**Hand-over: starter one-way clutch for a motorcycle engine**

The customer builds motorcycle engines with electric start. They need a one-way clutch on its own shaft: the starter cranks the engine through it, and it lets go when the engine fires. The shaft also drives a small accessory. They want 30,000 a year, at a works cost of no more than 45 euros.

**Fixed by the engine** (heights from the floor of the side cover's bearing pocket; nothing may stand below it)
- Bearing pocket: 30 mm across, 7 mm deep, its floor relieved inside 24 mm.
- Crankcase: plain bore 25 H7 from 50.3 to 85 mm, with a 40 mm boss face round its start and a 5 mm oil feed at 65.5 mm. The shaft goes in through this bore, accessory end first.
- 20 degree spur meshes:
  - engine: 46 teeth, module 2, shift +0.5, centred at 16 mm
  - starter: 47 teeth, module 2, shift +0.6, at about 47 mm
  - accessory: 12 teeth, module 1.5, shift +0.35, at 127 mm
- Free room: 110 mm across, and up to 145 mm high. There is no support beyond the crankcase bore.

**Duty**
- Cranking torque 40 N m, clockwise seen from the accessory end. Stalls of 80 N m must do no damage.
- It takes up drive within 5 degrees.
- With the engine running, the shaft turns at up to 5,000 rev/min while the starter stands. Drag on the starter side stays under 0.2 N m.
- The accessory takes 2 N m.
- It runs in engine oil at up to 120 °C. Feed is 3 bar, with peaks of 5 bar; it may take 2 l/min at 3 bar.
- Mass: 2.1 kg at most.

**Maker:** a drivetrain firm with machining, gear cutting, grinding, presswork, heat treatment and assembly. Its suppliers cover forgings, castings, sintered parts, plastics, springs, plating, bearings and fasteners.

## Design

**What the engine asks of the clutch**

Cranking sets the strength: 40 N m from the starter wheel to the engine wheel, and 80 N m in a stall. Running sets the wear, because the shaft then turns for hours at 5,000 rev/min inside a starter wheel that stands still. The two wheels lie close together, so the clutch goes between them and passes the torque straight across. The shaft carries only the accessory's 2 N m.

**Which side carries the ramps**

I choose a roller freewheel. A bought sprag cage would also do, but it is a special part; catalogue rollers suit the cost aim better.

The ramps can sit on an inner star or in an outer ring. With a star on the engine side, a 13.5 g roller at 29 mm radius is thrown outward with 107 N at 5,000 rev/min and rubs on the standing ring. Three of them at a friction of 0.05 and 35.5 mm radius drag with 0.57 N m, which is too much.

So the ramps go in an outer housing that turns with the engine, and the smooth race is the starter gear's hub. The same throw then drives the rollers up the ramps and off the race. Its part along the ramp, 107 N x sin 8° = 15 N, easily beats the springs.

**Three rollers, eight degrees**

The race is 45 mm across and the rollers are 13 x 13 mm. At 40 N m each roller passes 40 / (3 x 0.0225) = 593 N. A wedge of 8 degrees has a half angle whose tangent is 0.070, under the 0.1 friction of oiled steel, so it holds. At 12 degrees the tangent is 0.105 and it could slip.

The squeeze is 593 / 0.070 = 8.5 kN a roller. Over 11.5 mm of contact that gives 2,310 MPa on the race. A 4 degree wedge would double the squeeze and pass 4,600 MPa in a stall.

Six rollers would halve the load. Their pockets and plunger guides would take about 170 of the 182 mm round the roller circle, leaving no room for screws. A 60 mm race would cut the load by a quarter, but with the same wall the drum grows to 112 mm and the room is 110 mm.

Each ramp is an arc of 35.8 mm radius, centred 4.1 mm off the axis. This keeps the wedge angle nearly constant as load or tolerance moves the roller.

**Keeping the rollers ready**

A hollow plunger and a coil spring hold each roller in the wedge. The spring has 16 working coils of 0.35 mm wire and a rate of 0.74 N/mm. It is 14 mm long free and 11.3 mm fitted, so it pushes with 2.0 N. The pocket's back wall stops the roller after 2.5 mm, with the spring at 9.1 mm and 3.6 N. It is solid only at 6.3 mm.

**Housing, lower gear and cover**

Housing and engine wheel could be one piece, but then the pockets would be blind and could not be broached. They are separate, centred on an 83 mm spigot and clamped by three M8 class 12.9 screws. At 32 N m each screw pulls about 32 / (0.2 x 0.008) = 20 kN. With a friction of 0.1 at 33 mm radius, the joint holds 3 x 20,000 x 0.1 x 0.033 = 198 N m.

The gear's face is the floor of the pockets. Their lid is a drawn cup of 0.8 mm DC01 sheet, with its edge rolled under the housing. It needs no fasteners, which serves the cost aim. The screws pass through windows in it, so no soft sheet lies in the clamped joint. The rollers have 0.2 mm of end play.

**The starter gear's bearing**

A plain bush in the hub is cheaper. In 0.1 Pa s oil, with 0.025 mm of film, a 25 x 16 mm bush at 5,000 rev/min drags with about 0.4 N m. I use an HK 2516 drawn cup needle bearing. It runs directly on the hardened journal and leaves 6.5 mm of wall under the race. A 1 mm hardened washer lies between the gear's boss and the crankcase face, with 0.3 mm of play.

**The shaft and its supports**

Both wheels lie between a 6903 ball bearing in the side cover and the crankcase bore. At 40 N m the tooth forces are about 0.91 and 0.93 kN. With these and the accessory's force in the worst directions for it, either support takes about 1.25 kN. The journal then sees 1.8 MPa.

The pinion is overhung. Its 237 N acts 36 mm from the foot of the 12.2 mm neck, which gives 48 MPa. The neck lies below the pinion's 15.3 mm root circle, so the hob can run out. The pinion is 22 mm across and passes through both the crankcase bore and the needles.

The lower gear is pressed on a 20 mm seat against the journal's shoulder. A 6 x 6 x 14 key backs up the fit, and a retaining ring sits below.

**Oil from one feed**

A groove round the journal takes the crankcase feed. A 3 mm hole leads from it to a 7 mm gallery, closed inside the shaft's end by an M8 x 1 taper plug. A 1.2 mm jet opens just above the needle cup. At 3 bar it passes about 0.7 x 1.13 mm² x 26.6 m/s = 1.3 l/min.

The jet sits behind a 2 mm entry drilled from the journal, so the orifice is under 2 mm long and a deburring tool can reach through it. From the needles, the oil passes slots under the hub into the pockets and leaves through the rim.

**Making 30,000 a year**

Shaft, both gears and housing are forged in 16MnCr5, machined, carburised and ground. One steel and one heat treatment serve the cost aim. Forging asks for 7 degrees of draft in the lower gear's recess and 3 mm radii. The recesses in both gears and the eight web holes save about 0.3 kg; without them the unit would weigh 2.2 kg.

The washer is stamped from C45. The plungers are cold extruded from C10C wire. Rollers, bearings, screws, key, plug and retaining ring are catalogue parts.

**Order of assembly**

1. Put the cover over the housing and roll its edge under.
2. Seat the housing on the lower gear and fit the screws with thread locker.
3. Load springs, plungers and rollers from the open bore.
4. Plug and key the shaft, press it into the lower gear, then fit the retaining ring and ball bearing.
5. Press the needle bearing into the starter gear. Lower the gear over the pinion, turning it the free way as its chamfered hub enters the rollers.
6. Lay on the washer. Check that the gear locks one way and spins the other.

**Check against the brief**

| Target | Verdict |
|---|---|
| 40 N m | Met: 2,310 MPa at the race, where a hardened one stands about 4,000; 198 N m in the screwed joint; 851 N / (6.5 x 2 mm) x 4 for form and notch = 262 MPa in the tooth roots, which stand over 400 |
| 80 N m stall | To be tested: 3,270 MPa, and the core under the case is near its limit, so case depth and core strength must be worked out first; the ball bearing sees up to 2.3 kN of its 2.5 kN static rating |
| Drive within 5 degrees | To be tested: about 3 degrees, if the rollers creep 0.6 mm under load |
| Drag under 0.2 N m | To be tested: the rollers add at most 3 x 2 N x 22.5 mm = 0.14 N m; oil drag comes on top and must be worked out, cold and hot; softer springs would make room for it |
| 5,000 rev/min, 120 °C | To be tested; all parts are steel, but the thread locker and the plug's sealant must be grades rated for this heat |
| Accessory 2 N m | Met: 48 MPa in the neck, where 16MnCr5 stands some 400 in rotating bending |
| Oil 2 l/min | Not shown in full: 1.3 l/min through the jet; the leak past the journal, at its play when hot, must be added, and the jet made smaller if the total is too high |
| 5 bar peaks | Met: 25 N on the plug, under 1 MPa in its thread |
| Room 110 x 145 mm | Met: 100 x 130 mm |
| Engine interfaces | Met: 30 x 7 mm bearing, teeth centred at 16, 47.25 and 127 mm; journal play is 0.02 to 0.05 mm |
| Mass 2.1 kg | Met: about 1.9 kg |
| 30,000 a year | The processes suit it; cycle times and capacity are still to be worked out |
| 45 euros | Not costed; served by catalogue rollers, the rolled cover and the shared steel, but open until parts and work are priced |

These weak spots stay open:
- A kick-back of 120 N m would put about 4,000 MPa on the race and may mark it. It could also take the ball bearing past its static rating of about 2.5 kN. A deeper case would help the race but eat into the core of the module 2 teeth. The customer must say what kick-back to expect; at 120 N m the starter drive needs a torque limiter.
- With the starter gear lifted off on the bench, the rollers can leave their pockets. A dummy hub must hold them; it isn't in the model yet.
- The jet's crossings must be deburred and the gallery flushed.
- The ball bearing is open and relies on engine oil.

design.py (build123d, millimetres) builds the pieces and their assembly, and ends with product, the parts list, where each made piece names the folder of its shop programs. Its other words: bodies: what moves as one, the first standing still; joins: how the copies of a body hold; joints: a tree, each at 0 in the pose drawn; lifts_off: kept on by its weight, or free to be pulled out; flexible: thin and springy; stops: copies that meet at the end of a range; followers: pushed along until they touch; springs: their two ends; order: each copy with the way it comes from, and how far; show: about six seconds of the product at work; set: formed after fitting; part_of: the larger machine; yearly: how many are made in a year; spec: the ratings, loads, sizes and flows of such a product.

FILE: design.py
"""Starter one-way clutch of a motorcycle engine: a three-roller freewheel on its own pinion shaft."""
from collections import namedtuple
from math import acos, cos, degrees, hypot, pi, radians, sin, sqrt, tan

from build123d import *


# Involute teeth
Teeth = namedtuple("Teeth", "module count shift tip_d backlash")
PRESSURE_ANGLE = 20
STARTER_TEETH = Teeth(2, 47, 0.6, 100, 0.1)
LOWER_TEETH = Teeth(2, 46, 0.5, 98, 0.1)
PINION_TEETH = Teeth(1.5, 12, 0.35, 22, 0.08)
EDGE, ROOT_R = 0.5, 1  # usual chamfer, and radius at a shoulder
FORGE_R, DRAFT = 3, 7  # inside radius and draft of forged faces
HSS_POINT, CARBIDE_POINT = 118, 140

# Bought parts
ROLLER_D, ROLLER_L = 13, 13  # DIN 5402 bearing roller
BEARING_BORE, BEARING_D, BEARING_L = 25, 32, 16  # HK 2516 needle bearing
BALL_BORE, BALL_D, BALL_W, BALL_INNER_D, BALL_OUTER_BORE = 17, 30, 7, 21.2, 21.6  # 6903 ball bearing and its rings
SCREW_D, SCREW_L, HEAD_D, HEAD_H, KEY_AF, KEY_DEPTH = 8, 16, 13, 8, 6, 4.4  # ISO 4762 M8 x 16
RING_BORE, RING_D, RING_T, RING_GROOVE_W = 19, 24.2, 1.2, 1.3  # DIN 471 ring 20 x 1.2
LUG_D, LUG_HOLE_D, LUG_X, LUG_Y, RING_GAP = 4, 2, 11.2, 2.8, 1.4  # its ends
PLUG_D, PLUG_PITCH, PLUG_L, PLUG_KEY_AF, PLUG_KEY_DEPTH = 8, 1, 8, 4, 4  # DIN 906 taper plug M8 x 1
KEY_W, KEY_L, KEYWAY_SHAFT, KEYWAY_HUB, KEYWAY_R = 6, 14, 3.5, 2.8, 0.25  # DIN 6885 A key and its keyways

# Heights above the shaft's end
LOWER_Z, HOUSING_Z = 11.5, 26
SEAT_Z = 29  # the shaft's shoulder and the face of the lower gear's spigot

# Shaft
SHAFT_L, PINION_W, PINION_EDGE = 130, 6, 0.3
JOURNAL_D, JOURNAL_TOP = BEARING_BORE - 0.03, 85.5  # 25 f6, for the needles and a plain 25 H7 crankcase bore
NECK_D, NECK_TOP_D, NECK_STEP_Z, NECK_R = 12.2, 11.8, 111.5, 5.5
GROOVE_Z, GROOVE_W, GROOVE_D, GROOVE_FLANK = 65.5, 7, 23, 1.5
BORE_D, CENTRE_D, CENTRE_ANGLE, OIL_HOLE_D = 6, 7.8, 60, 3
MOUTH_D, MOUTH_ANGLE = 8.6, 120  # the chamfer that protects the pinion's centre
TOP_BORE_L = 15
GALLERY_D, GALLERY_L, GALLERY_CENTRE_D, PLUG_Z, PLUG_THREAD_L = PLUG_D - PLUG_PITCH, GROOVE_Z + 3, 10, 2, 12
JET_D, JET_Z = 1.2, 48  # meters about 1 l/min into the gap above the needles, clear of their track
JET_ENTRY_D, JET_L = 2, 2  # counter-drilled, so that a deburring tool reaches through the short jet
JET_ENTRY_X = GALLERY_D / 2 + JET_L
END_D, END_L = BALL_BORE + 0.01, BALL_W  # k5 seat and shoulder for the ball bearing
HUB_BORE = 20  # H6
SEAT_D, KEY_Z = HUB_BORE + 0.03, 19.5  # r6: the lower gear is pressed on over its whole length
RELIEF_W, RELIEF_DEPTH, RELIEF_R = 2, 0.3, 0.5  # run-out for the grinding wheel at both shoulders

# Lower gear, from its underside
LOWER_H = SEAT_Z - LOWER_Z
LOWER_W, TOOTH_CHAMFER, TOOTH_TURN = 9, 0.7, -1.5
LOWER_HUB_D, LOWER_RECESS_D, LOWER_WEB_Z = 34, 78, 6
SLOT_W, SLOT_DEPTH, SLOT_FROM, SLOT_TO, SLOT_ANGLE = 3, 0.8, 14.5, 22, 60  # lead the oil under the race hub
REGISTER_D = 83  # centres the housing
SPIGOT_D = REGISTER_D - 0.03

# Starter gear, from the end of its hub
RACE_D, RACE_L, RACE_LEAD = 45, 15, 1
BEARING_SEAT_D = BEARING_D - 0.04  # R6 seat for a cup that turns
STARTER_W, WEB_T, RECESS_D, BOSS_D, BOSS_H = 6.5, 4, 84.5, 42.5, 1
WEB_HOLES, WEB_HOLE_D, WEB_HOLE_CIRCLE = 8, 15.5, 66
BOSS_Z = RACE_L + WEB_T + BOSS_H
WASHER_D, WASHER_BORE, WASHER_T = 39, 25.5, 1

# Housing and cover, from the housing's underside
ROLLERS, END_PLAY = 3, 0.2
COVER_D, COVER_T, COVER_R = 97, 0.8, 1.6  # a drawn cup over the housing, and its inside radius
HEM_W, HEM_R, HEM_H = 2.5, 0.8, 2  # its edge, rolled under the housing: width, radius, and height before rolling
COVER_WINDOW_D, COVER_HOLE_D, COVER_HOLE_CIRCLE = 16.5, 2.6, 70
HOUSING_D, HOUSING_BORE, HOUSING_LEAD = COVER_D - 2 * COVER_T - 0.1, RACE_D + 1, 1.2
REGISTER_H = SEAT_Z - HOUSING_Z
HOUSING_H = REGISTER_H + ROLLER_L + END_PLAY
SCREW_CIRCLE, COUNTERBORE_D = 66, 14
SCREW_HOLE_D, SCREW_SINK_D, SCREW_SEAT_Z = 9, 9.6, 7.5  # the chamfer clears the fillet under the head
SCREWS = [at.position for at in PolarLocations(SCREW_CIRCLE / 2, ROLLERS)]

# The rollers wedge when the starter gear turns clockwise, seen from the pinion.
# In a pocket, x points outward and the spring bore runs along y
POCKET_ANGLE, ROLLER_ANGLE, WEDGE_ANGLE = 72, -20, 8
ROLLER_TRAVEL, POCKET_LEAD, POCKET_R = 2.5, 3, 3  # the roller's room behind and ahead; corner radius
ROLLER_Z = REGISTER_H + ROLLER_L / 2
ROLLER_AT = Vector((RACE_D + ROLLER_D) / 2, 0).rotate(Axis.Z, ROLLER_ANGLE)
# The ramp is an eccentric arc, so the wedge keeps its angle as load or tolerance moves the roller
RAMP_ANGLE, PATH_R = ROLLER_ANGLE - WEDGE_ANGLE, ROLLER_AT.length / cos(radians(WEDGE_ANGLE))
RAMP_CENTRE = ROLLER_AT - Vector(PATH_R, 0).rotate(Axis.Z, RAMP_ANGLE)
RELEASED_AT = RAMP_CENTRE + Vector(PATH_R, 0).rotate(Axis.Z, RAMP_ANGLE + degrees(ROLLER_TRAVEL / PATH_R))
RELEASE_WAY = (RELEASED_AT - ROLLER_AT).normalized()
BACK_WALL_Y = RELEASED_AT.Y + ROLLER_D / 2
POCKETS = [Rot(Z=POCKET_ANGLE + k * 360 / ROLLERS) for k in range(ROLLERS)]

# Rim holes: behind the cover, each pocket has an entry for drilling the plunger's guide, and an oil drain
RIM_HOLE_D = 4
GUIDE_D, GUIDE_END_Y = 4, 8.5  # reamed H7
ENTRY_D, ENTRY_END_Y = 5, BACK_WALL_Y - 0.1  # this drill's point centres the guide and chamfers its mouth
ENTRY_AT = Vector(ROLLER_AT.X, -sqrt((HOUSING_D / 2) ** 2 - ROLLER_AT.X**2), ROLLER_Z)
NOTCH_W, NOTCH_L, NOTCH_DEPTH, NOTCH_Z = 10, 10, 2.5, 6  # a flat in the rim, on which that drill starts square
NOTCH_AT = Vector(ENTRY_AT.X - ENTRY_D / 2, ENTRY_AT.Y + NOTCH_DEPTH - NOTCH_W / 2)
DRAIN_ANGLE, DRAIN_SKEW, DRAIN_DEPTH = -17, 10, 14  # the skew keeps it off the loaded part of the ramp
DRAIN_AT = Vector(HOUSING_D / 2, 0, ROLLER_Z).rotate(Axis.Z, DRAIN_ANGLE)
DRAIN_WAY = Vector(-1, 0).rotate(Axis.Z, DRAIN_ANGLE - DRAIN_SKEW)
RIM_HOLES = [pocket * Plane(at, z_dir=(at.X, at.Y, 0)).location for pocket in POCKETS for at in (ENTRY_AT, DRAIN_AT)]
COVER_HOLES = [at.position for at in PolarLocations(COVER_HOLE_CIRCLE / 2, ROLLERS, POCKET_ANGLE + DRAIN_ANGLE)]

# Plunger and spring
PLUNGER_D, PLUNGER_BORE, PLUNGER_L, PLUNGER_FLOOR, PLUNGER_DOME = GUIDE_D - 0.1, 2.9, 8.5, 1, 0.3
SPRING_D, SPRING_WIRE, SPRING_COILS, SPRING_FREE = 2.7, 0.35, 16, 14
PLUNGER_Y = ROLLER_AT.Y + ROLLER_D / 2
SPRING_Y = PLUNGER_Y + PLUNGER_FLOOR
SPRING_L = GUIDE_END_Y + (GUIDE_D - SPRING_D) / 2 / tan(radians(HSS_POINT / 2)) - SPRING_Y

CLUTCH_TURN, STARTER_TURN, SHAFT_TURN = 167, 195, 273
CLUTCH = Location((0, 0, HOUSING_Z), (0, 0, CLUTCH_TURN))
STATIONS = [CLUTCH * pocket * Pos(Z=ROLLER_Z) for pocket in POCKETS]

UP = (Align.CENTER, Align.CENTER, Align.MIN)
ABOVE, BELOW = [0, 0, 1], [0, 0, -1]
EACH = range(1, ROLLERS + 1)
GEAR_STEEL = "case-hardening steel 16MnCr5"


def polar(radius, angle):
    return radius * cos(angle), radius * sin(angle)


def half_tooth(teeth, radius):
    """Half the angle that a tooth takes up at this radius."""
    pressure = radians(PRESSURE_ANGLE)
    pitch_r = teeth.module * teeth.count / 2
    thick = teeth.module * (pi / 2 + 2 * teeth.shift * tan(pressure)) - teeth.backlash
    roll = acos(min(1, pitch_r * cos(pressure) / radius))
    return thick / (2 * pitch_r) + tan(pressure) - pressure - tan(roll) + roll


def tooth_gaps(teeth):
    """Sketch of all the gaps of a hobbed wheel, with a tooth on +x. Flanks are involutes, and radial inside the base circle."""
    root_r = teeth.module * (teeth.count / 2 + teeth.shift - 1.25)
    base_r = teeth.module * teeth.count / 2 * cos(radians(PRESSURE_ANGLE))
    start_r, end_r = max(root_r, base_r), teeth.tip_d / 2 + 0.2
    radii = root_r, *[start_r + (end_r - start_r) * (k / 6) ** 2 for k in range(7)]
    root, *flank = [polar(r, pi / teeth.count - half_tooth(teeth, r)) for r in radii]
    with BuildSketch() as gap:
        with BuildLine():
            Spline(*flank)
            if root_r < base_r:
                Line(root, flank[0])
            mirror(about=Plane.XZ)
            for x, y in (root, flank[-1]):
                ThreePointArc((x, y), (hypot(x, y), 0), (x, -y))
        make_face()
        fillet(gap.vertices().group_by(Axis.X)[0], 0.2 * teeth.module)
    with BuildSketch() as gaps:
        with PolarLocations(0, teeth.count, 180 / teeth.count):
            add(gap.sketch)
    return gaps.sketch


def keyed_bore(d):
    """Sketch of the lower gear's bore, with its keyway turned to meet the shaft's."""
    with BuildSketch() as bore:
        RectangleRounded(HUB_BORE / 2 + KEYWAY_HUB, KEY_W, KEYWAY_R, SHAFT_TURN - CLUTCH_TURN, align=(Align.MIN, Align.CENTER))
        Circle(d / 2)
    return bore.sketch


def corner(sketch, *points):
    """The sketch's vertices at these points."""
    return [sketch.vertices().sort_by_distance((*p, 0))[0] for p in points]


def drill_point(d, angle):
    return d / 2 / tan(radians(angle / 2))


def drilled(d, depth, angle=HSS_POINT):
    """What a drill takes out, from the origin along z."""
    with BuildPart() as hole:
        with BuildSketch(Plane.XZ):
            Polygon((0, 0), (d / 2, 0), (d / 2, depth), (0, depth + drill_point(d, angle)), align=None)
        revolve(axis=Axis.Z)
    return hole.part


def relief(radius, height):
    """The corners of the run-out under a shoulder at this height."""
    return (radius, height - RELIEF_W), (radius - RELIEF_DEPTH, height - RELIEF_W / 2), (radius - RELIEF_DEPTH, height)


def blend(height):
    """How far a forging radius runs out from the top of a step of this height."""
    return sqrt(FORGE_R**2 - (FORGE_R - height) ** 2)


def make_shaft():
    end_r, seat_r, journal_r = END_D / 2, SEAT_D / 2, JOURNAL_D / 2
    neck_r, top_r, pinion_r = NECK_D / 2, NECK_TOP_D / 2, PINION_TEETH.tip_d / 2
    pinion_z = SHAFT_L - PINION_W
    with BuildPart() as shaft:
        with BuildSketch(Plane.XZ) as section:
            Polygon((0, 0), (end_r, 0), *relief(end_r, END_L), (seat_r, END_L), *relief(seat_r, SEAT_Z),
                    (journal_r, SEAT_Z), (journal_r, JOURNAL_TOP), (neck_r, JOURNAL_TOP),
                    (neck_r, NECK_STEP_Z), (top_r, NECK_STEP_Z + EDGE), (top_r, pinion_z),
                    (pinion_r, pinion_z), (pinion_r, SHAFT_L), (0, SHAFT_L), align=None)
            fillet(corner(section, (neck_r, JOURNAL_TOP)), NECK_R)
            fillet(corner(section, (top_r, pinion_z)), ROOT_R)
            fillet(corner(section, (end_r, END_L), (seat_r, SEAT_Z)), RELIEF_R)
            chamfer(corner(section, (end_r, 0), (seat_r, END_L), (journal_r, SEAT_Z), (journal_r, JOURNAL_TOP)), EDGE)
            chamfer(corner(section, (pinion_r, pinion_z), (pinion_r, SHAFT_L)), PINION_EDGE)
            # Oil groove, and the retaining ring's groove
            low, high = GROOVE_Z - GROOVE_W / 2, GROOVE_Z + GROOVE_W / 2
            Polygon((journal_r, low), (journal_r, high), (GROOVE_D / 2, high - GROOVE_FLANK),
                    (GROOVE_D / 2, low + GROOVE_FLANK), align=None, mode=Mode.SUBTRACT)
            with Locations((RING_BORE / 2, LOWER_Z)):
                Rectangle(1, RING_GROOVE_W, align=(Align.MIN, Align.MAX), mode=Mode.SUBTRACT)
        revolve(axis=Axis.Z)
        extrude(Pos(Z=pinion_z) * tooth_gaps(PINION_TEETH), PINION_W, dir=(0, 0, 1), mode=Mode.SUBTRACT)
        with BuildSketch(Plane.YZ.offset(HUB_BORE / 2 - KEYWAY_SHAFT)):
            with Locations((0, KEY_Z)):
                SlotOverall(KEY_L, KEY_W, rotation=90)
        extrude(amount=KEY_W, mode=Mode.SUBTRACT)
        # The bore in the pinion, and the oil gallery; each starts in a centre
        for end, centre_d, d, depth in ((Location((0, 0, SHAFT_L), (180, 0, 0)), CENTRE_D, BORE_D, TOP_BORE_L),
                                        (Location(), GALLERY_CENTRE_D, GALLERY_D, GALLERY_L)):
            with Locations(end):
                Cone(centre_d / 2, 0, drill_point(centre_d, CENTRE_ANGLE), align=UP, mode=Mode.SUBTRACT)
                add(drilled(d, depth, CARBIDE_POINT), mode=Mode.SUBTRACT)
        with Locations((0, 0, SHAFT_L)):
            Cone(MOUTH_D / 2, 0, drill_point(MOUTH_D, MOUTH_ANGLE), rotation=(180, 0, 0), align=UP, mode=Mode.SUBTRACT)
        Cylinder(PLUG_D / 2, PLUG_THREAD_L, align=UP, mode=Mode.SUBTRACT)  # M8 x 1 taper thread, drawn parallel
        with BuildSketch(Plane.YZ):
            for height, d in ((GROOVE_Z, OIL_HOLE_D), (JET_Z, JET_D)):
                with Locations((0, height)):
                    Circle(d / 2)
        extrude(amount=JOURNAL_D, mode=Mode.SUBTRACT)
        with Locations(Plane((journal_r, 0, JET_Z), z_dir=(-1, 0, 0))):
            add(drilled(JET_ENTRY_D, journal_r - JET_ENTRY_X), mode=Mode.SUBTRACT)
    return shaft.part


def make_lower_gear():
    bore_r, hub_r, recess_r = HUB_BORE / 2, LOWER_HUB_D / 2, LOWER_RECESS_D / 2
    tip_r, spigot_r = LOWER_TEETH.tip_d / 2, SPIGOT_D / 2
    lean = LOWER_WEB_Z * tan(radians(DRAFT))
    floor = (hub_r + lean, LOWER_WEB_Z), (recess_r - lean, LOWER_WEB_Z)
    with BuildPart() as gear:
        with BuildSketch(Plane.XZ) as section:
            Polygon((bore_r, 0), (hub_r, 0), *floor, (recess_r, 0), (tip_r, 0), (tip_r, LOWER_W),
                    (spigot_r, LOWER_W), (spigot_r, LOWER_H), (bore_r, LOWER_H), align=None)
            fillet(corner(section, *floor), FORGE_R)
            fillet(corner(section, (spigot_r, LOWER_W)), ROOT_R)
            chamfer(corner(section, (tip_r, 0), (tip_r, LOWER_W)), TOOTH_CHAMFER)
            chamfer(corner(section, (spigot_r, LOWER_H), (bore_r, LOWER_H)), EDGE)
        revolve(axis=Axis.Z)
        extrude(Rot(Z=TOOTH_TURN) * tooth_gaps(LOWER_TEETH), LOWER_W, dir=(0, 0, 1), mode=Mode.SUBTRACT)
        with BuildSketch():
            add(keyed_bore(HUB_BORE))
            with Locations(*SCREWS):
                Circle(SCREW_D / 2)  # M8
        extrude(amount=LOWER_H, mode=Mode.SUBTRACT)
        with BuildSketch(Plane.XY.offset(LOWER_H)):
            with PolarLocations((SLOT_FROM + SLOT_TO) / 2, ROLLERS, SLOT_ANGLE):
                SlotCenterToCenter(SLOT_TO - SLOT_FROM, SLOT_W)
        extrude(amount=-SLOT_DEPTH, mode=Mode.SUBTRACT)
    return gear.part


def starter_recess():
    """The forged recess, from the rim to the boss: the ends of its two radii."""
    web_z, top_z = RACE_L + WEB_T, RACE_L + STARTER_W
    return ((RECESS_D / 2, top_z), (RECESS_D / 2 - blend(top_z - web_z), web_z),
            (BOSS_D / 2 + blend(BOSS_H), web_z), (BOSS_D / 2, BOSS_Z))


def make_starter_gear():
    bore_r, race_r, tip_r = BEARING_SEAT_D / 2, RACE_D / 2, STARTER_TEETH.tip_d / 2
    rim, web_out, web_in, boss = starter_recess()
    with BuildPart() as gear:
        with BuildSketch(Plane.XZ) as section:
            with BuildLine():
                Polyline(boss, (bore_r, BOSS_Z), (bore_r, 0), (race_r, 0), (race_r, RACE_L),
                         (tip_r, RACE_L), (tip_r, RACE_L + STARTER_W), rim)
                RadiusArc(rim, web_out, FORGE_R)
                Line(web_out, web_in)
                RadiusArc(web_in, boss, FORGE_R)
            make_face()
            fillet(corner(section, (race_r, RACE_L)), ROOT_R)
            chamfer(corner(section, (race_r, 0)), RACE_LEAD)
            chamfer(corner(section, (bore_r, 0), (bore_r, BOSS_Z)), EDGE)
        revolve(axis=Axis.Z)
        with BuildSketch(Plane.XY.offset(RACE_L)):
            add(tooth_gaps(STARTER_TEETH))
            with PolarLocations(WEB_HOLE_CIRCLE / 2, WEB_HOLES):
                Circle(WEB_HOLE_D / 2)
        extrude(amount=STARTER_W, mode=Mode.SUBTRACT)
    return gear.part


def housing_opening():
    """Sketch of the bore with its three pockets: each is the ramp's circle between two walls."""
    with BuildSketch() as pocket:
        with Locations(RAMP_CENTRE):
            Circle(PATH_R + ROLLER_D / 2)
        with Locations((0, BACK_WALL_Y)):
            Rectangle(HOUSING_D, HOUSING_D, align=(Align.CENTER, Align.MIN), mode=Mode.SUBTRACT)
        with Locations(Location(RAMP_CENTRE, RAMP_ANGLE - degrees(POCKET_LEAD / PATH_R)) * Pos(Y=-ROLLER_D / 2)):
            Rectangle(HOUSING_D, HOUSING_D, align=(Align.CENTER, Align.MAX), mode=Mode.SUBTRACT)
        fillet(pocket.vertices().sort_by(Axis.X)[-2:], POCKET_R)
    with BuildSketch() as opening:
        Circle(HOUSING_BORE / 2)
        with Locations(*POCKETS):
            add(pocket.sketch)
    return opening.sketch


def milled(sketch, floor_z):
    """What a cutter with round corners takes out of the housing, down to this floor."""
    with BuildPart() as room:
        extrude(Pos(Z=floor_z) * sketch, HOUSING_H)
        fillet(room.edges().group_by(Axis.Z)[0], EDGE)
    return room.part


def make_housing():
    """The outer race."""
    outer_r, register_r = HOUSING_D / 2, REGISTER_D / 2
    counterbore = milled(Circle(COUNTERBORE_D / 2), SCREW_SEAT_Z)
    notch = milled(SlotCenterPoint(NOTCH_AT + Vector(NOTCH_L / 2, 0), NOTCH_AT, NOTCH_W), NOTCH_Z)
    with BuildPart() as housing:
        with BuildSketch(Plane.XZ) as section:
            Polygon((0, REGISTER_H), (register_r, REGISTER_H), (register_r, 0), (outer_r, 0), (outer_r, HOUSING_H), (0, HOUSING_H), align=None)
            chamfer(corner(section, (outer_r, 0), (register_r, 0)), EDGE)
            chamfer(corner(section, (outer_r, HOUSING_H)), HOUSING_LEAD)
            fillet(corner(section, (register_r, REGISTER_H)), EDGE)
        revolve(axis=Axis.Z)
        extrude(housing_opening(), HOUSING_H, dir=(0, 0, 1), mode=Mode.SUBTRACT)
        with Locations(*SCREWS):
            add(counterbore, mode=Mode.SUBTRACT)
            with Locations((0, 0, SCREW_SEAT_Z)):
                CounterSinkHole(SCREW_HOLE_D / 2, SCREW_SINK_D / 2, counter_sink_angle=90)
        with Locations(*POCKETS):
            add(notch, mode=Mode.SUBTRACT)
            with Locations(Plane(ENTRY_AT, z_dir=(0, 1, 0))):
                add(drilled(ENTRY_D, ENTRY_END_Y - ENTRY_AT.Y), mode=Mode.SUBTRACT)
                add(drilled(GUIDE_D, GUIDE_END_Y - ENTRY_AT.Y), mode=Mode.SUBTRACT)
            with Locations(Plane(DRAIN_AT, z_dir=DRAIN_WAY)):
                Cylinder(RIM_HOLE_D / 2, 2 * DRAIN_DEPTH, mode=Mode.SUBTRACT)
    return housing.part

def make_cover(rolled=True):
    """A soft cup that closes the pockets; its skirt hangs straight until the housing is in."""
    outer_r, inner_r, top = COVER_D / 2, COVER_D / 2 - COVER_T, HOUSING_H + COVER_T
    hem = [(inner_r, 0), (outer_r - HEM_W, 0), (outer_r - HEM_W, -COVER_T), (outer_r, -COVER_T)]
    with BuildPart() as cover:
        with BuildSketch(Plane.XZ) as section:
            Polygon((outer_r, top), (HOUSING_BORE / 2, top), (HOUSING_BORE / 2, HOUSING_H), (inner_r, HOUSING_H),
                    *(hem if rolled else [(inner_r, -HEM_H), (outer_r, -HEM_H)]), align=None)
            fillet(corner(section, (inner_r, HOUSING_H)), COVER_R)
            fillet(corner(section, (outer_r, top)), COVER_R + COVER_T)
            if rolled:
                fillet(corner(section, hem[0]), HEM_R)
                fillet(corner(section, hem[-1]), HEM_R + COVER_T)
        revolve(axis=Axis.Z)
        with BuildSketch(Plane.XY.offset(HOUSING_H)):
            with Locations(*SCREWS):
                Circle(COVER_WINDOW_D / 2)
            with Locations(*COVER_HOLES):
                Circle(COVER_HOLE_D / 2)
        extrude(amount=COVER_T, mode=Mode.SUBTRACT)
        with Locations(*RIM_HOLES):
            Cylinder(RIM_HOLE_D / 2, 4 * COVER_T, mode=Mode.SUBTRACT)
    return cover.part


def make_plunger():
    radius = PLUNGER_D / 2
    with BuildPart() as plunger:
        with BuildSketch(Plane.XZ):
            with BuildLine():
                Polyline((radius, PLUNGER_DOME), (radius, PLUNGER_L), (PLUNGER_BORE / 2, PLUNGER_L),
                         (PLUNGER_BORE / 2, PLUNGER_FLOOR), (0, PLUNGER_FLOOR), (0, 0))
                TangentArc((0, 0), (radius, PLUNGER_DOME), tangent=(1, 0))
            make_face()
        revolve(axis=Axis.Z)
    return plunger.part


def tube(outer_d, bore_d, length):
    with BuildPart() as part:
        with BuildSketch():
            Circle(outer_d / 2)
            Circle(bore_d / 2, mode=Mode.SUBTRACT)
        extrude(amount=length)
    return part.part


def make_spring():
    return tube(SPRING_D, SPRING_D - 2 * SPRING_WIRE, SPRING_L)


def make_washer():
    return tube(WASHER_D, WASHER_BORE, WASHER_T)


def make_bearing():
    return tube(BEARING_D, BEARING_BORE, BEARING_L)


def make_inner_ring():
    return tube(BALL_INNER_D, BALL_BORE, BALL_W)


def make_outer_ring():
    return tube(BALL_D, BALL_OUTER_BORE, BALL_W)


def make_roller():
    with BuildPart() as roller:
        Cylinder(ROLLER_D / 2, ROLLER_L)
        fillet(roller.edges().filter_by(GeomType.CIRCLE), EDGE)
    return roller.part


def make_plug():
    with BuildPart() as plug:
        Cylinder(PLUG_D / 2, PLUG_L, rotation=(180, 0, 0), align=UP)
        chamfer(plug.edges().filter_by(GeomType.CIRCLE), EDGE)
        with BuildSketch():
            RegularPolygon(PLUG_KEY_AF / 2, 6, major_radius=False)
        extrude(amount=-PLUG_KEY_DEPTH, mode=Mode.SUBTRACT)
    return plug.part


def make_screw():
    with BuildPart() as screw:
        Cylinder(HEAD_D / 2, HEAD_H, align=UP)
        chamfer(screw.edges().sort_by(Axis.Z)[-1], 0.8)
        Cylinder(SCREW_D / 2, SCREW_L, rotation=(180, 0, 0), align=UP)
        chamfer(screw.edges().sort_by(Axis.Z)[0], 0.6)
        with BuildSketch(Plane.XY.offset(HEAD_H)):
            RegularPolygon(KEY_AF / 2, 6, major_radius=False, rotation=45)
        extrude(amount=-KEY_DEPTH, mode=Mode.SUBTRACT)
    return screw.part


def make_key():
    with BuildPart() as key:
        with BuildSketch(Plane.YZ):
            SlotOverall(KEY_L, KEY_W, rotation=90)
        extrude(amount=KEY_W)
        chamfer(key.edges().filter_by(Plane.YZ), KEYWAY_R)
    return key.part


def make_ring():
    with BuildPart() as ring:
        with BuildSketch():
            Circle(RING_D / 2)
            with Locations((LUG_X, LUG_Y), (LUG_X, -LUG_Y)):
                Circle(LUG_D / 2)
                Circle(LUG_HOLE_D / 2, mode=Mode.SUBTRACT)
            Circle(RING_BORE / 2, mode=Mode.SUBTRACT)
            Rectangle(RING_D, RING_GAP, align=(Align.MIN, Align.CENTER), mode=Mode.SUBTRACT)
        extrude(amount=RING_T)
    return ring.part


def point(n, x, y):
    """A point of pocket n in the product."""
    return list((STATIONS[n - 1] * Pos(x, y)).position)


def way(n, x, y):
    """A direction of pocket n in the product."""
    return [b - a for a, b in zip(point(n, 0, 0), point(n, x, y))]


def way_in(n, x, y):
    """The way of a loose piece out of pocket n: by x and y, then into the bore, then up through the cover."""
    return [way(n, x, y), way(n, -ROLLER_AT.X / 2, -ROLLER_AT.Y / 2), [0, 0, 2 * HOUSING_H]]


def oil_way(height):
    """A point just inside the shaft's cross hole at this height."""
    return [*polar(GROOVE_D / 2 - 1, radians(SHAFT_TURN)), height]


if __name__ == "__main__":
    roller, plunger, spring, screw = make_roller(), make_plunger(), make_spring(), make_screw()
    assembly = Compound(children=[
        Rot(Z=SHAFT_TURN) * make_shaft(),  # Shaft-1
        Location((0, 0, PLUG_Z), (180, 0, 0)) * make_plug(),  # Oil plug-1
        Rot(Z=SHAFT_TURN) * Pos(HUB_BORE / 2 - KEYWAY_SHAFT, 0, KEY_Z) * make_key(),  # Key-1
        Location((0, 0, LOWER_Z), (0, 0, CLUTCH_TURN)) * make_lower_gear(),  # Lower gear-1
        Pos(Z=LOWER_Z - RING_T) * make_ring(),  # Retaining ring-1
        Location() * make_inner_ring(),  # Ball bearing inner ring-1
        Location() * make_outer_ring(),  # Ball bearing outer ring-1
        CLUTCH * make_housing(),  # Housing-1
        CLUTCH * make_cover(),  # Cover-1
        *[CLUTCH * Pos(at.X, at.Y, SCREW_SEAT_Z) * screw for at in SCREWS],  # Screw
        *[at * Pos(ROLLER_AT) * roller for at in STATIONS],  # Roller
        *[at * Location((ROLLER_AT.X, PLUNGER_Y, 0), (-90, 0, 0)) * plunger for at in STATIONS],  # Plunger
        *[at * Location((ROLLER_AT.X, SPRING_Y, 0), (-90, 0, 0)) * spring for at in STATIONS],  # Spring
        Location((0, 0, SEAT_Z), (0, 0, STARTER_TURN)) * make_starter_gear(),  # Starter gear-1
        Pos(Z=SEAT_Z + (BOSS_Z - BEARING_L) / 2) * make_bearing(),  # Needle bearing-1
        Pos(Z=SEAT_Z + BOSS_Z) * make_washer(),  # Thrust washer-1
    ])

product = {
    "name": "Starter one-way clutch",
    "yearly": 30000,
    "part_of": "motorcycle engine",
    "pieces": {
        "Shaft": {"folder": "shaft", "material": GEAR_STEEL, "finish": "#8c8a8e steel"},
        "Lower gear": {"folder": "lower_gear", "material": GEAR_STEEL, "finish": "#77746f steel",
                       "threads": [{"male": False, "d": SCREW_D, "pitch": 1.25, "from": [at.X, at.Y, LOWER_H],
                                    "to": [at.X, at.Y, LOWER_WEB_Z]} for at in SCREWS]},
        "Starter gear": {"folder": "starter_gear", "material": GEAR_STEEL, "finish": "#80645c steel"},
        "Housing": {"folder": "housing", "material": GEAR_STEEL, "finish": "steel"},
        "Cover": {"folder": "cover", "material": "steel DC01", "finish": "#96969a steel", "set": True},
        "Thrust washer": {"folder": "washer", "material": "steel C45", "finish": "steel"},
        "Plunger": {"folder": "plunger", "material": "cold-heading steel C10C", "finish": "steel"},
        "Spring": {"folder": "spring", "material": "spring steel", "finish": "steel"},
        "Roller": {"bought": "DIN 5402 cylindrical roller 13 x 13", "material": "bearing steel 100Cr6", "finish": "steel"},
        "Needle bearing": {"bought": "HK 2516 drawn cup needle bearing 25 x 32 x 16", "material": "bearing steel 100Cr6", "finish": "steel", "grams": 27},
        "Ball bearing inner ring": {"bought": "BEARING 6903", "finish": "steel"},
        "Ball bearing outer ring": {"bought": "BEARING 6903", "finish": "steel"},
        "Screw": {"bought": "ISO4762 M8x16", "finish": "blackened steel"},  # class 12.9, tightened to 32 N m
        "Oil plug": {"bought": "DIN 906 taper plug M8 x 1", "material": "free-cutting steel 11SMnPb30", "finish": "blackened steel",
                     "threads": [{"male": True, "d": PLUG_D, "pitch": PLUG_PITCH, "from": [0, 0, 0], "to": [0, 0, -PLUG_L]}]},
        "Key": {"bought": "DIN 6885 A parallel key 6 x 6 x 14", "material": "steel C45", "finish": "steel"},
        "Retaining ring": {"bought": "DIN 471 retaining ring 20 x 1.2", "material": "spring steel", "finish": "blackened steel", "flexible": True},
    },
    "bodies": {
        # The engine holds this ring in its side cover, and carries the journal on the other side of the gears
        "outer ring": ["Ball bearing outer ring-1"],
        # Only a spring's far end stays with the housing; the other goes back with its plunger
        "shaft": ["Shaft-1", "Oil plug-1", "Key-1", "Lower gear-1", "Retaining ring-1", "Housing-1", "Cover-1",
                  "Ball bearing inner ring-1", *[f"{name}-{n}" for name in ("Screw", "Spring") for n in EACH]],
        "starter gear": ["Starter gear-1", "Needle bearing-1", "Thrust washer-1"],
        **{f"roller {n}": [f"Roller-{n}"] for n in EACH},
        **{f"plunger {n}": [f"Plunger-{n}"] for n in EACH},
    },
    "joins": [["Housing-1", "Cover-1", "crimp"], ["Needle bearing-1", "Starter gear-1", "press"],
              ["Lower gear-1", "Shaft-1", "press"], ["Ball bearing inner ring-1", "Shaft-1", "press"],
              ["Thrust washer-1", "Starter gear-1", "rests"],
              ["Retaining ring-1", "Shaft-1", "snap"],  # opened with pliers and let into its groove
              ["Oil plug-1", "Shaft-1", "glue"],  # sealant on its taper thread
              *[[f"Screw-{n}", "Lower gear-1", "glue"] for n in EACH]],  # thread locker
    "joints": [
        {"name": "shaft", "type": "hinge", "on": "outer ring", "moves": "shaft", "at": [0, 0, BALL_W / 2], "axis": ABOVE},
        # On the bench it lifts off with its washer; in the engine the crankcase keeps both on.
        # It turns without end anticlockwise only; clockwise the rollers lock it
        {"name": "freewheel", "type": "hinge", "on": "shaft", "moves": "starter gear", "at": [0, 0, SEAT_Z + BOSS_Z / 2], "axis": ABOVE, "lifts_off": True},
        # A roller also spins, follows the ramp's arc, and under load goes 0.6 mm further into the wedge with its plunger
        *[{"name": f"roller {n}", "type": "slide", "on": "shaft", "moves": f"roller {n}", "at": point(n, ROLLER_AT.X, ROLLER_AT.Y),
           "axis": way(n, RELEASE_WAY.X, RELEASE_WAY.Y), "range": [0, ROLLER_TRAVEL]} for n in EACH],
        *[{"name": f"plunger {n}", "type": "slide", "on": "shaft", "moves": f"plunger {n}", "at": point(n, ROLLER_AT.X, PLUNGER_Y),
           "axis": way(n, 0, 1), "range": [0, BACK_WALL_Y - PLUNGER_Y]} for n in EACH],
    ],
    "stops": [{"joint": f"roller {n}", "at": at, "between": [f"Roller-{n}", other]}
              for n in EACH for at, other in ((0, "Starter gear-1"), (ROLLER_TRAVEL, "Housing-1"))],
    "followers": [{"joint": f"plunger {n}", "between": [f"Plunger-{n}", f"Roller-{n}"], "toward": -1} for n in EACH],
    "springs": [{"copy": f"Spring-{n}", "from": [f"plunger {n}", point(n, ROLLER_AT.X, SPRING_Y)],
                 "to": ["shaft", point(n, ROLLER_AT.X, SPRING_Y + SPRING_L)]} for n in EACH],
    "order": [
        {"put": ["Lower gear-1"]},
        # Pins in the counterbores line up the cover's windows while its edge is rolled
        {"group": "outer race", "steps": [{"put": ["Housing-1"]}, {"put": ["Cover-1"], "from": ABOVE, "travel": 25}]},
        {"put": ["@outer race"], "from": ABOVE, "travel": 15},
        {"put": [f"Screw-{n}" for n in EACH], "from": ABOVE, "travel": 30},
        # The pockets are loaded from the bore; each plunger is held back for its roller
        *[{"put": [f"{name}-{n}"], "path": way_in(n, 0, -SPRING_L)} for n in EACH for name in ("Spring", "Plunger")],
        *[{"put": [f"Roller-{n}"], "path": way_in(n, -POCKET_LEAD, 0)} for n in EACH],
        {"group": "keyed shaft", "steps": [{"put": ["Shaft-1"]}, {"put": ["Oil plug-1"], "from": BELOW, "travel": 15},
                                           {"put": ["Key-1"], "from": [*polar(1, radians(SHAFT_TURN)), 0], "travel": 10}]},
        {"put": ["@keyed shaft"], "from": ABOVE, "travel": 50},
        {"put": ["Retaining ring-1"], "from": BELOW, "travel": 15},
        {"put": ["Ball bearing inner ring-1", "Ball bearing outer ring-1"], "from": BELOW, "travel": 10},
        {"group": "inner race", "steps": [{"put": ["Starter gear-1"]}, {"put": ["Needle bearing-1"], "from": ABOVE, "travel": 25}]},
        {"put": ["@inner race"], "from": ABOVE, "travel": 110},  # twisted the free way as it enters the rollers
        {"put": ["Thrust washer-1"], "from": ABOVE, "travel": 90},
    ],
    "spec": {"size": [STARTER_TEETH.tip_d, STARTER_TEETH.tip_d, SHAFT_L], "grams": 1900,
             "loads": [{"joint": "freewheel", "newton_metres": 40}, {"in": "Shaft-1", "bar": 5}],
             "flows": [{"of": "oil", "bar": 3, "in": oil_way(GROOVE_Z), "out": oil_way(JET_Z), "bore": 1}]},
    "show": [
        {"move": {"shaft": -360}, "seconds": 2.5, "steady": True},
        {"move": {"shaft": -450, "freewheel": 90, **{f"roller {n}": ROLLER_TRAVEL / 2 for n in EACH}}, "seconds": 0.5, "steady": True},
        {"move": {"shaft": -1080, "freewheel": 720}, "seconds": 2.5, "steady": True},
        {"move": {f"roller {n}": 0 for n in EACH}, "seconds": 0.5},
    ],
}
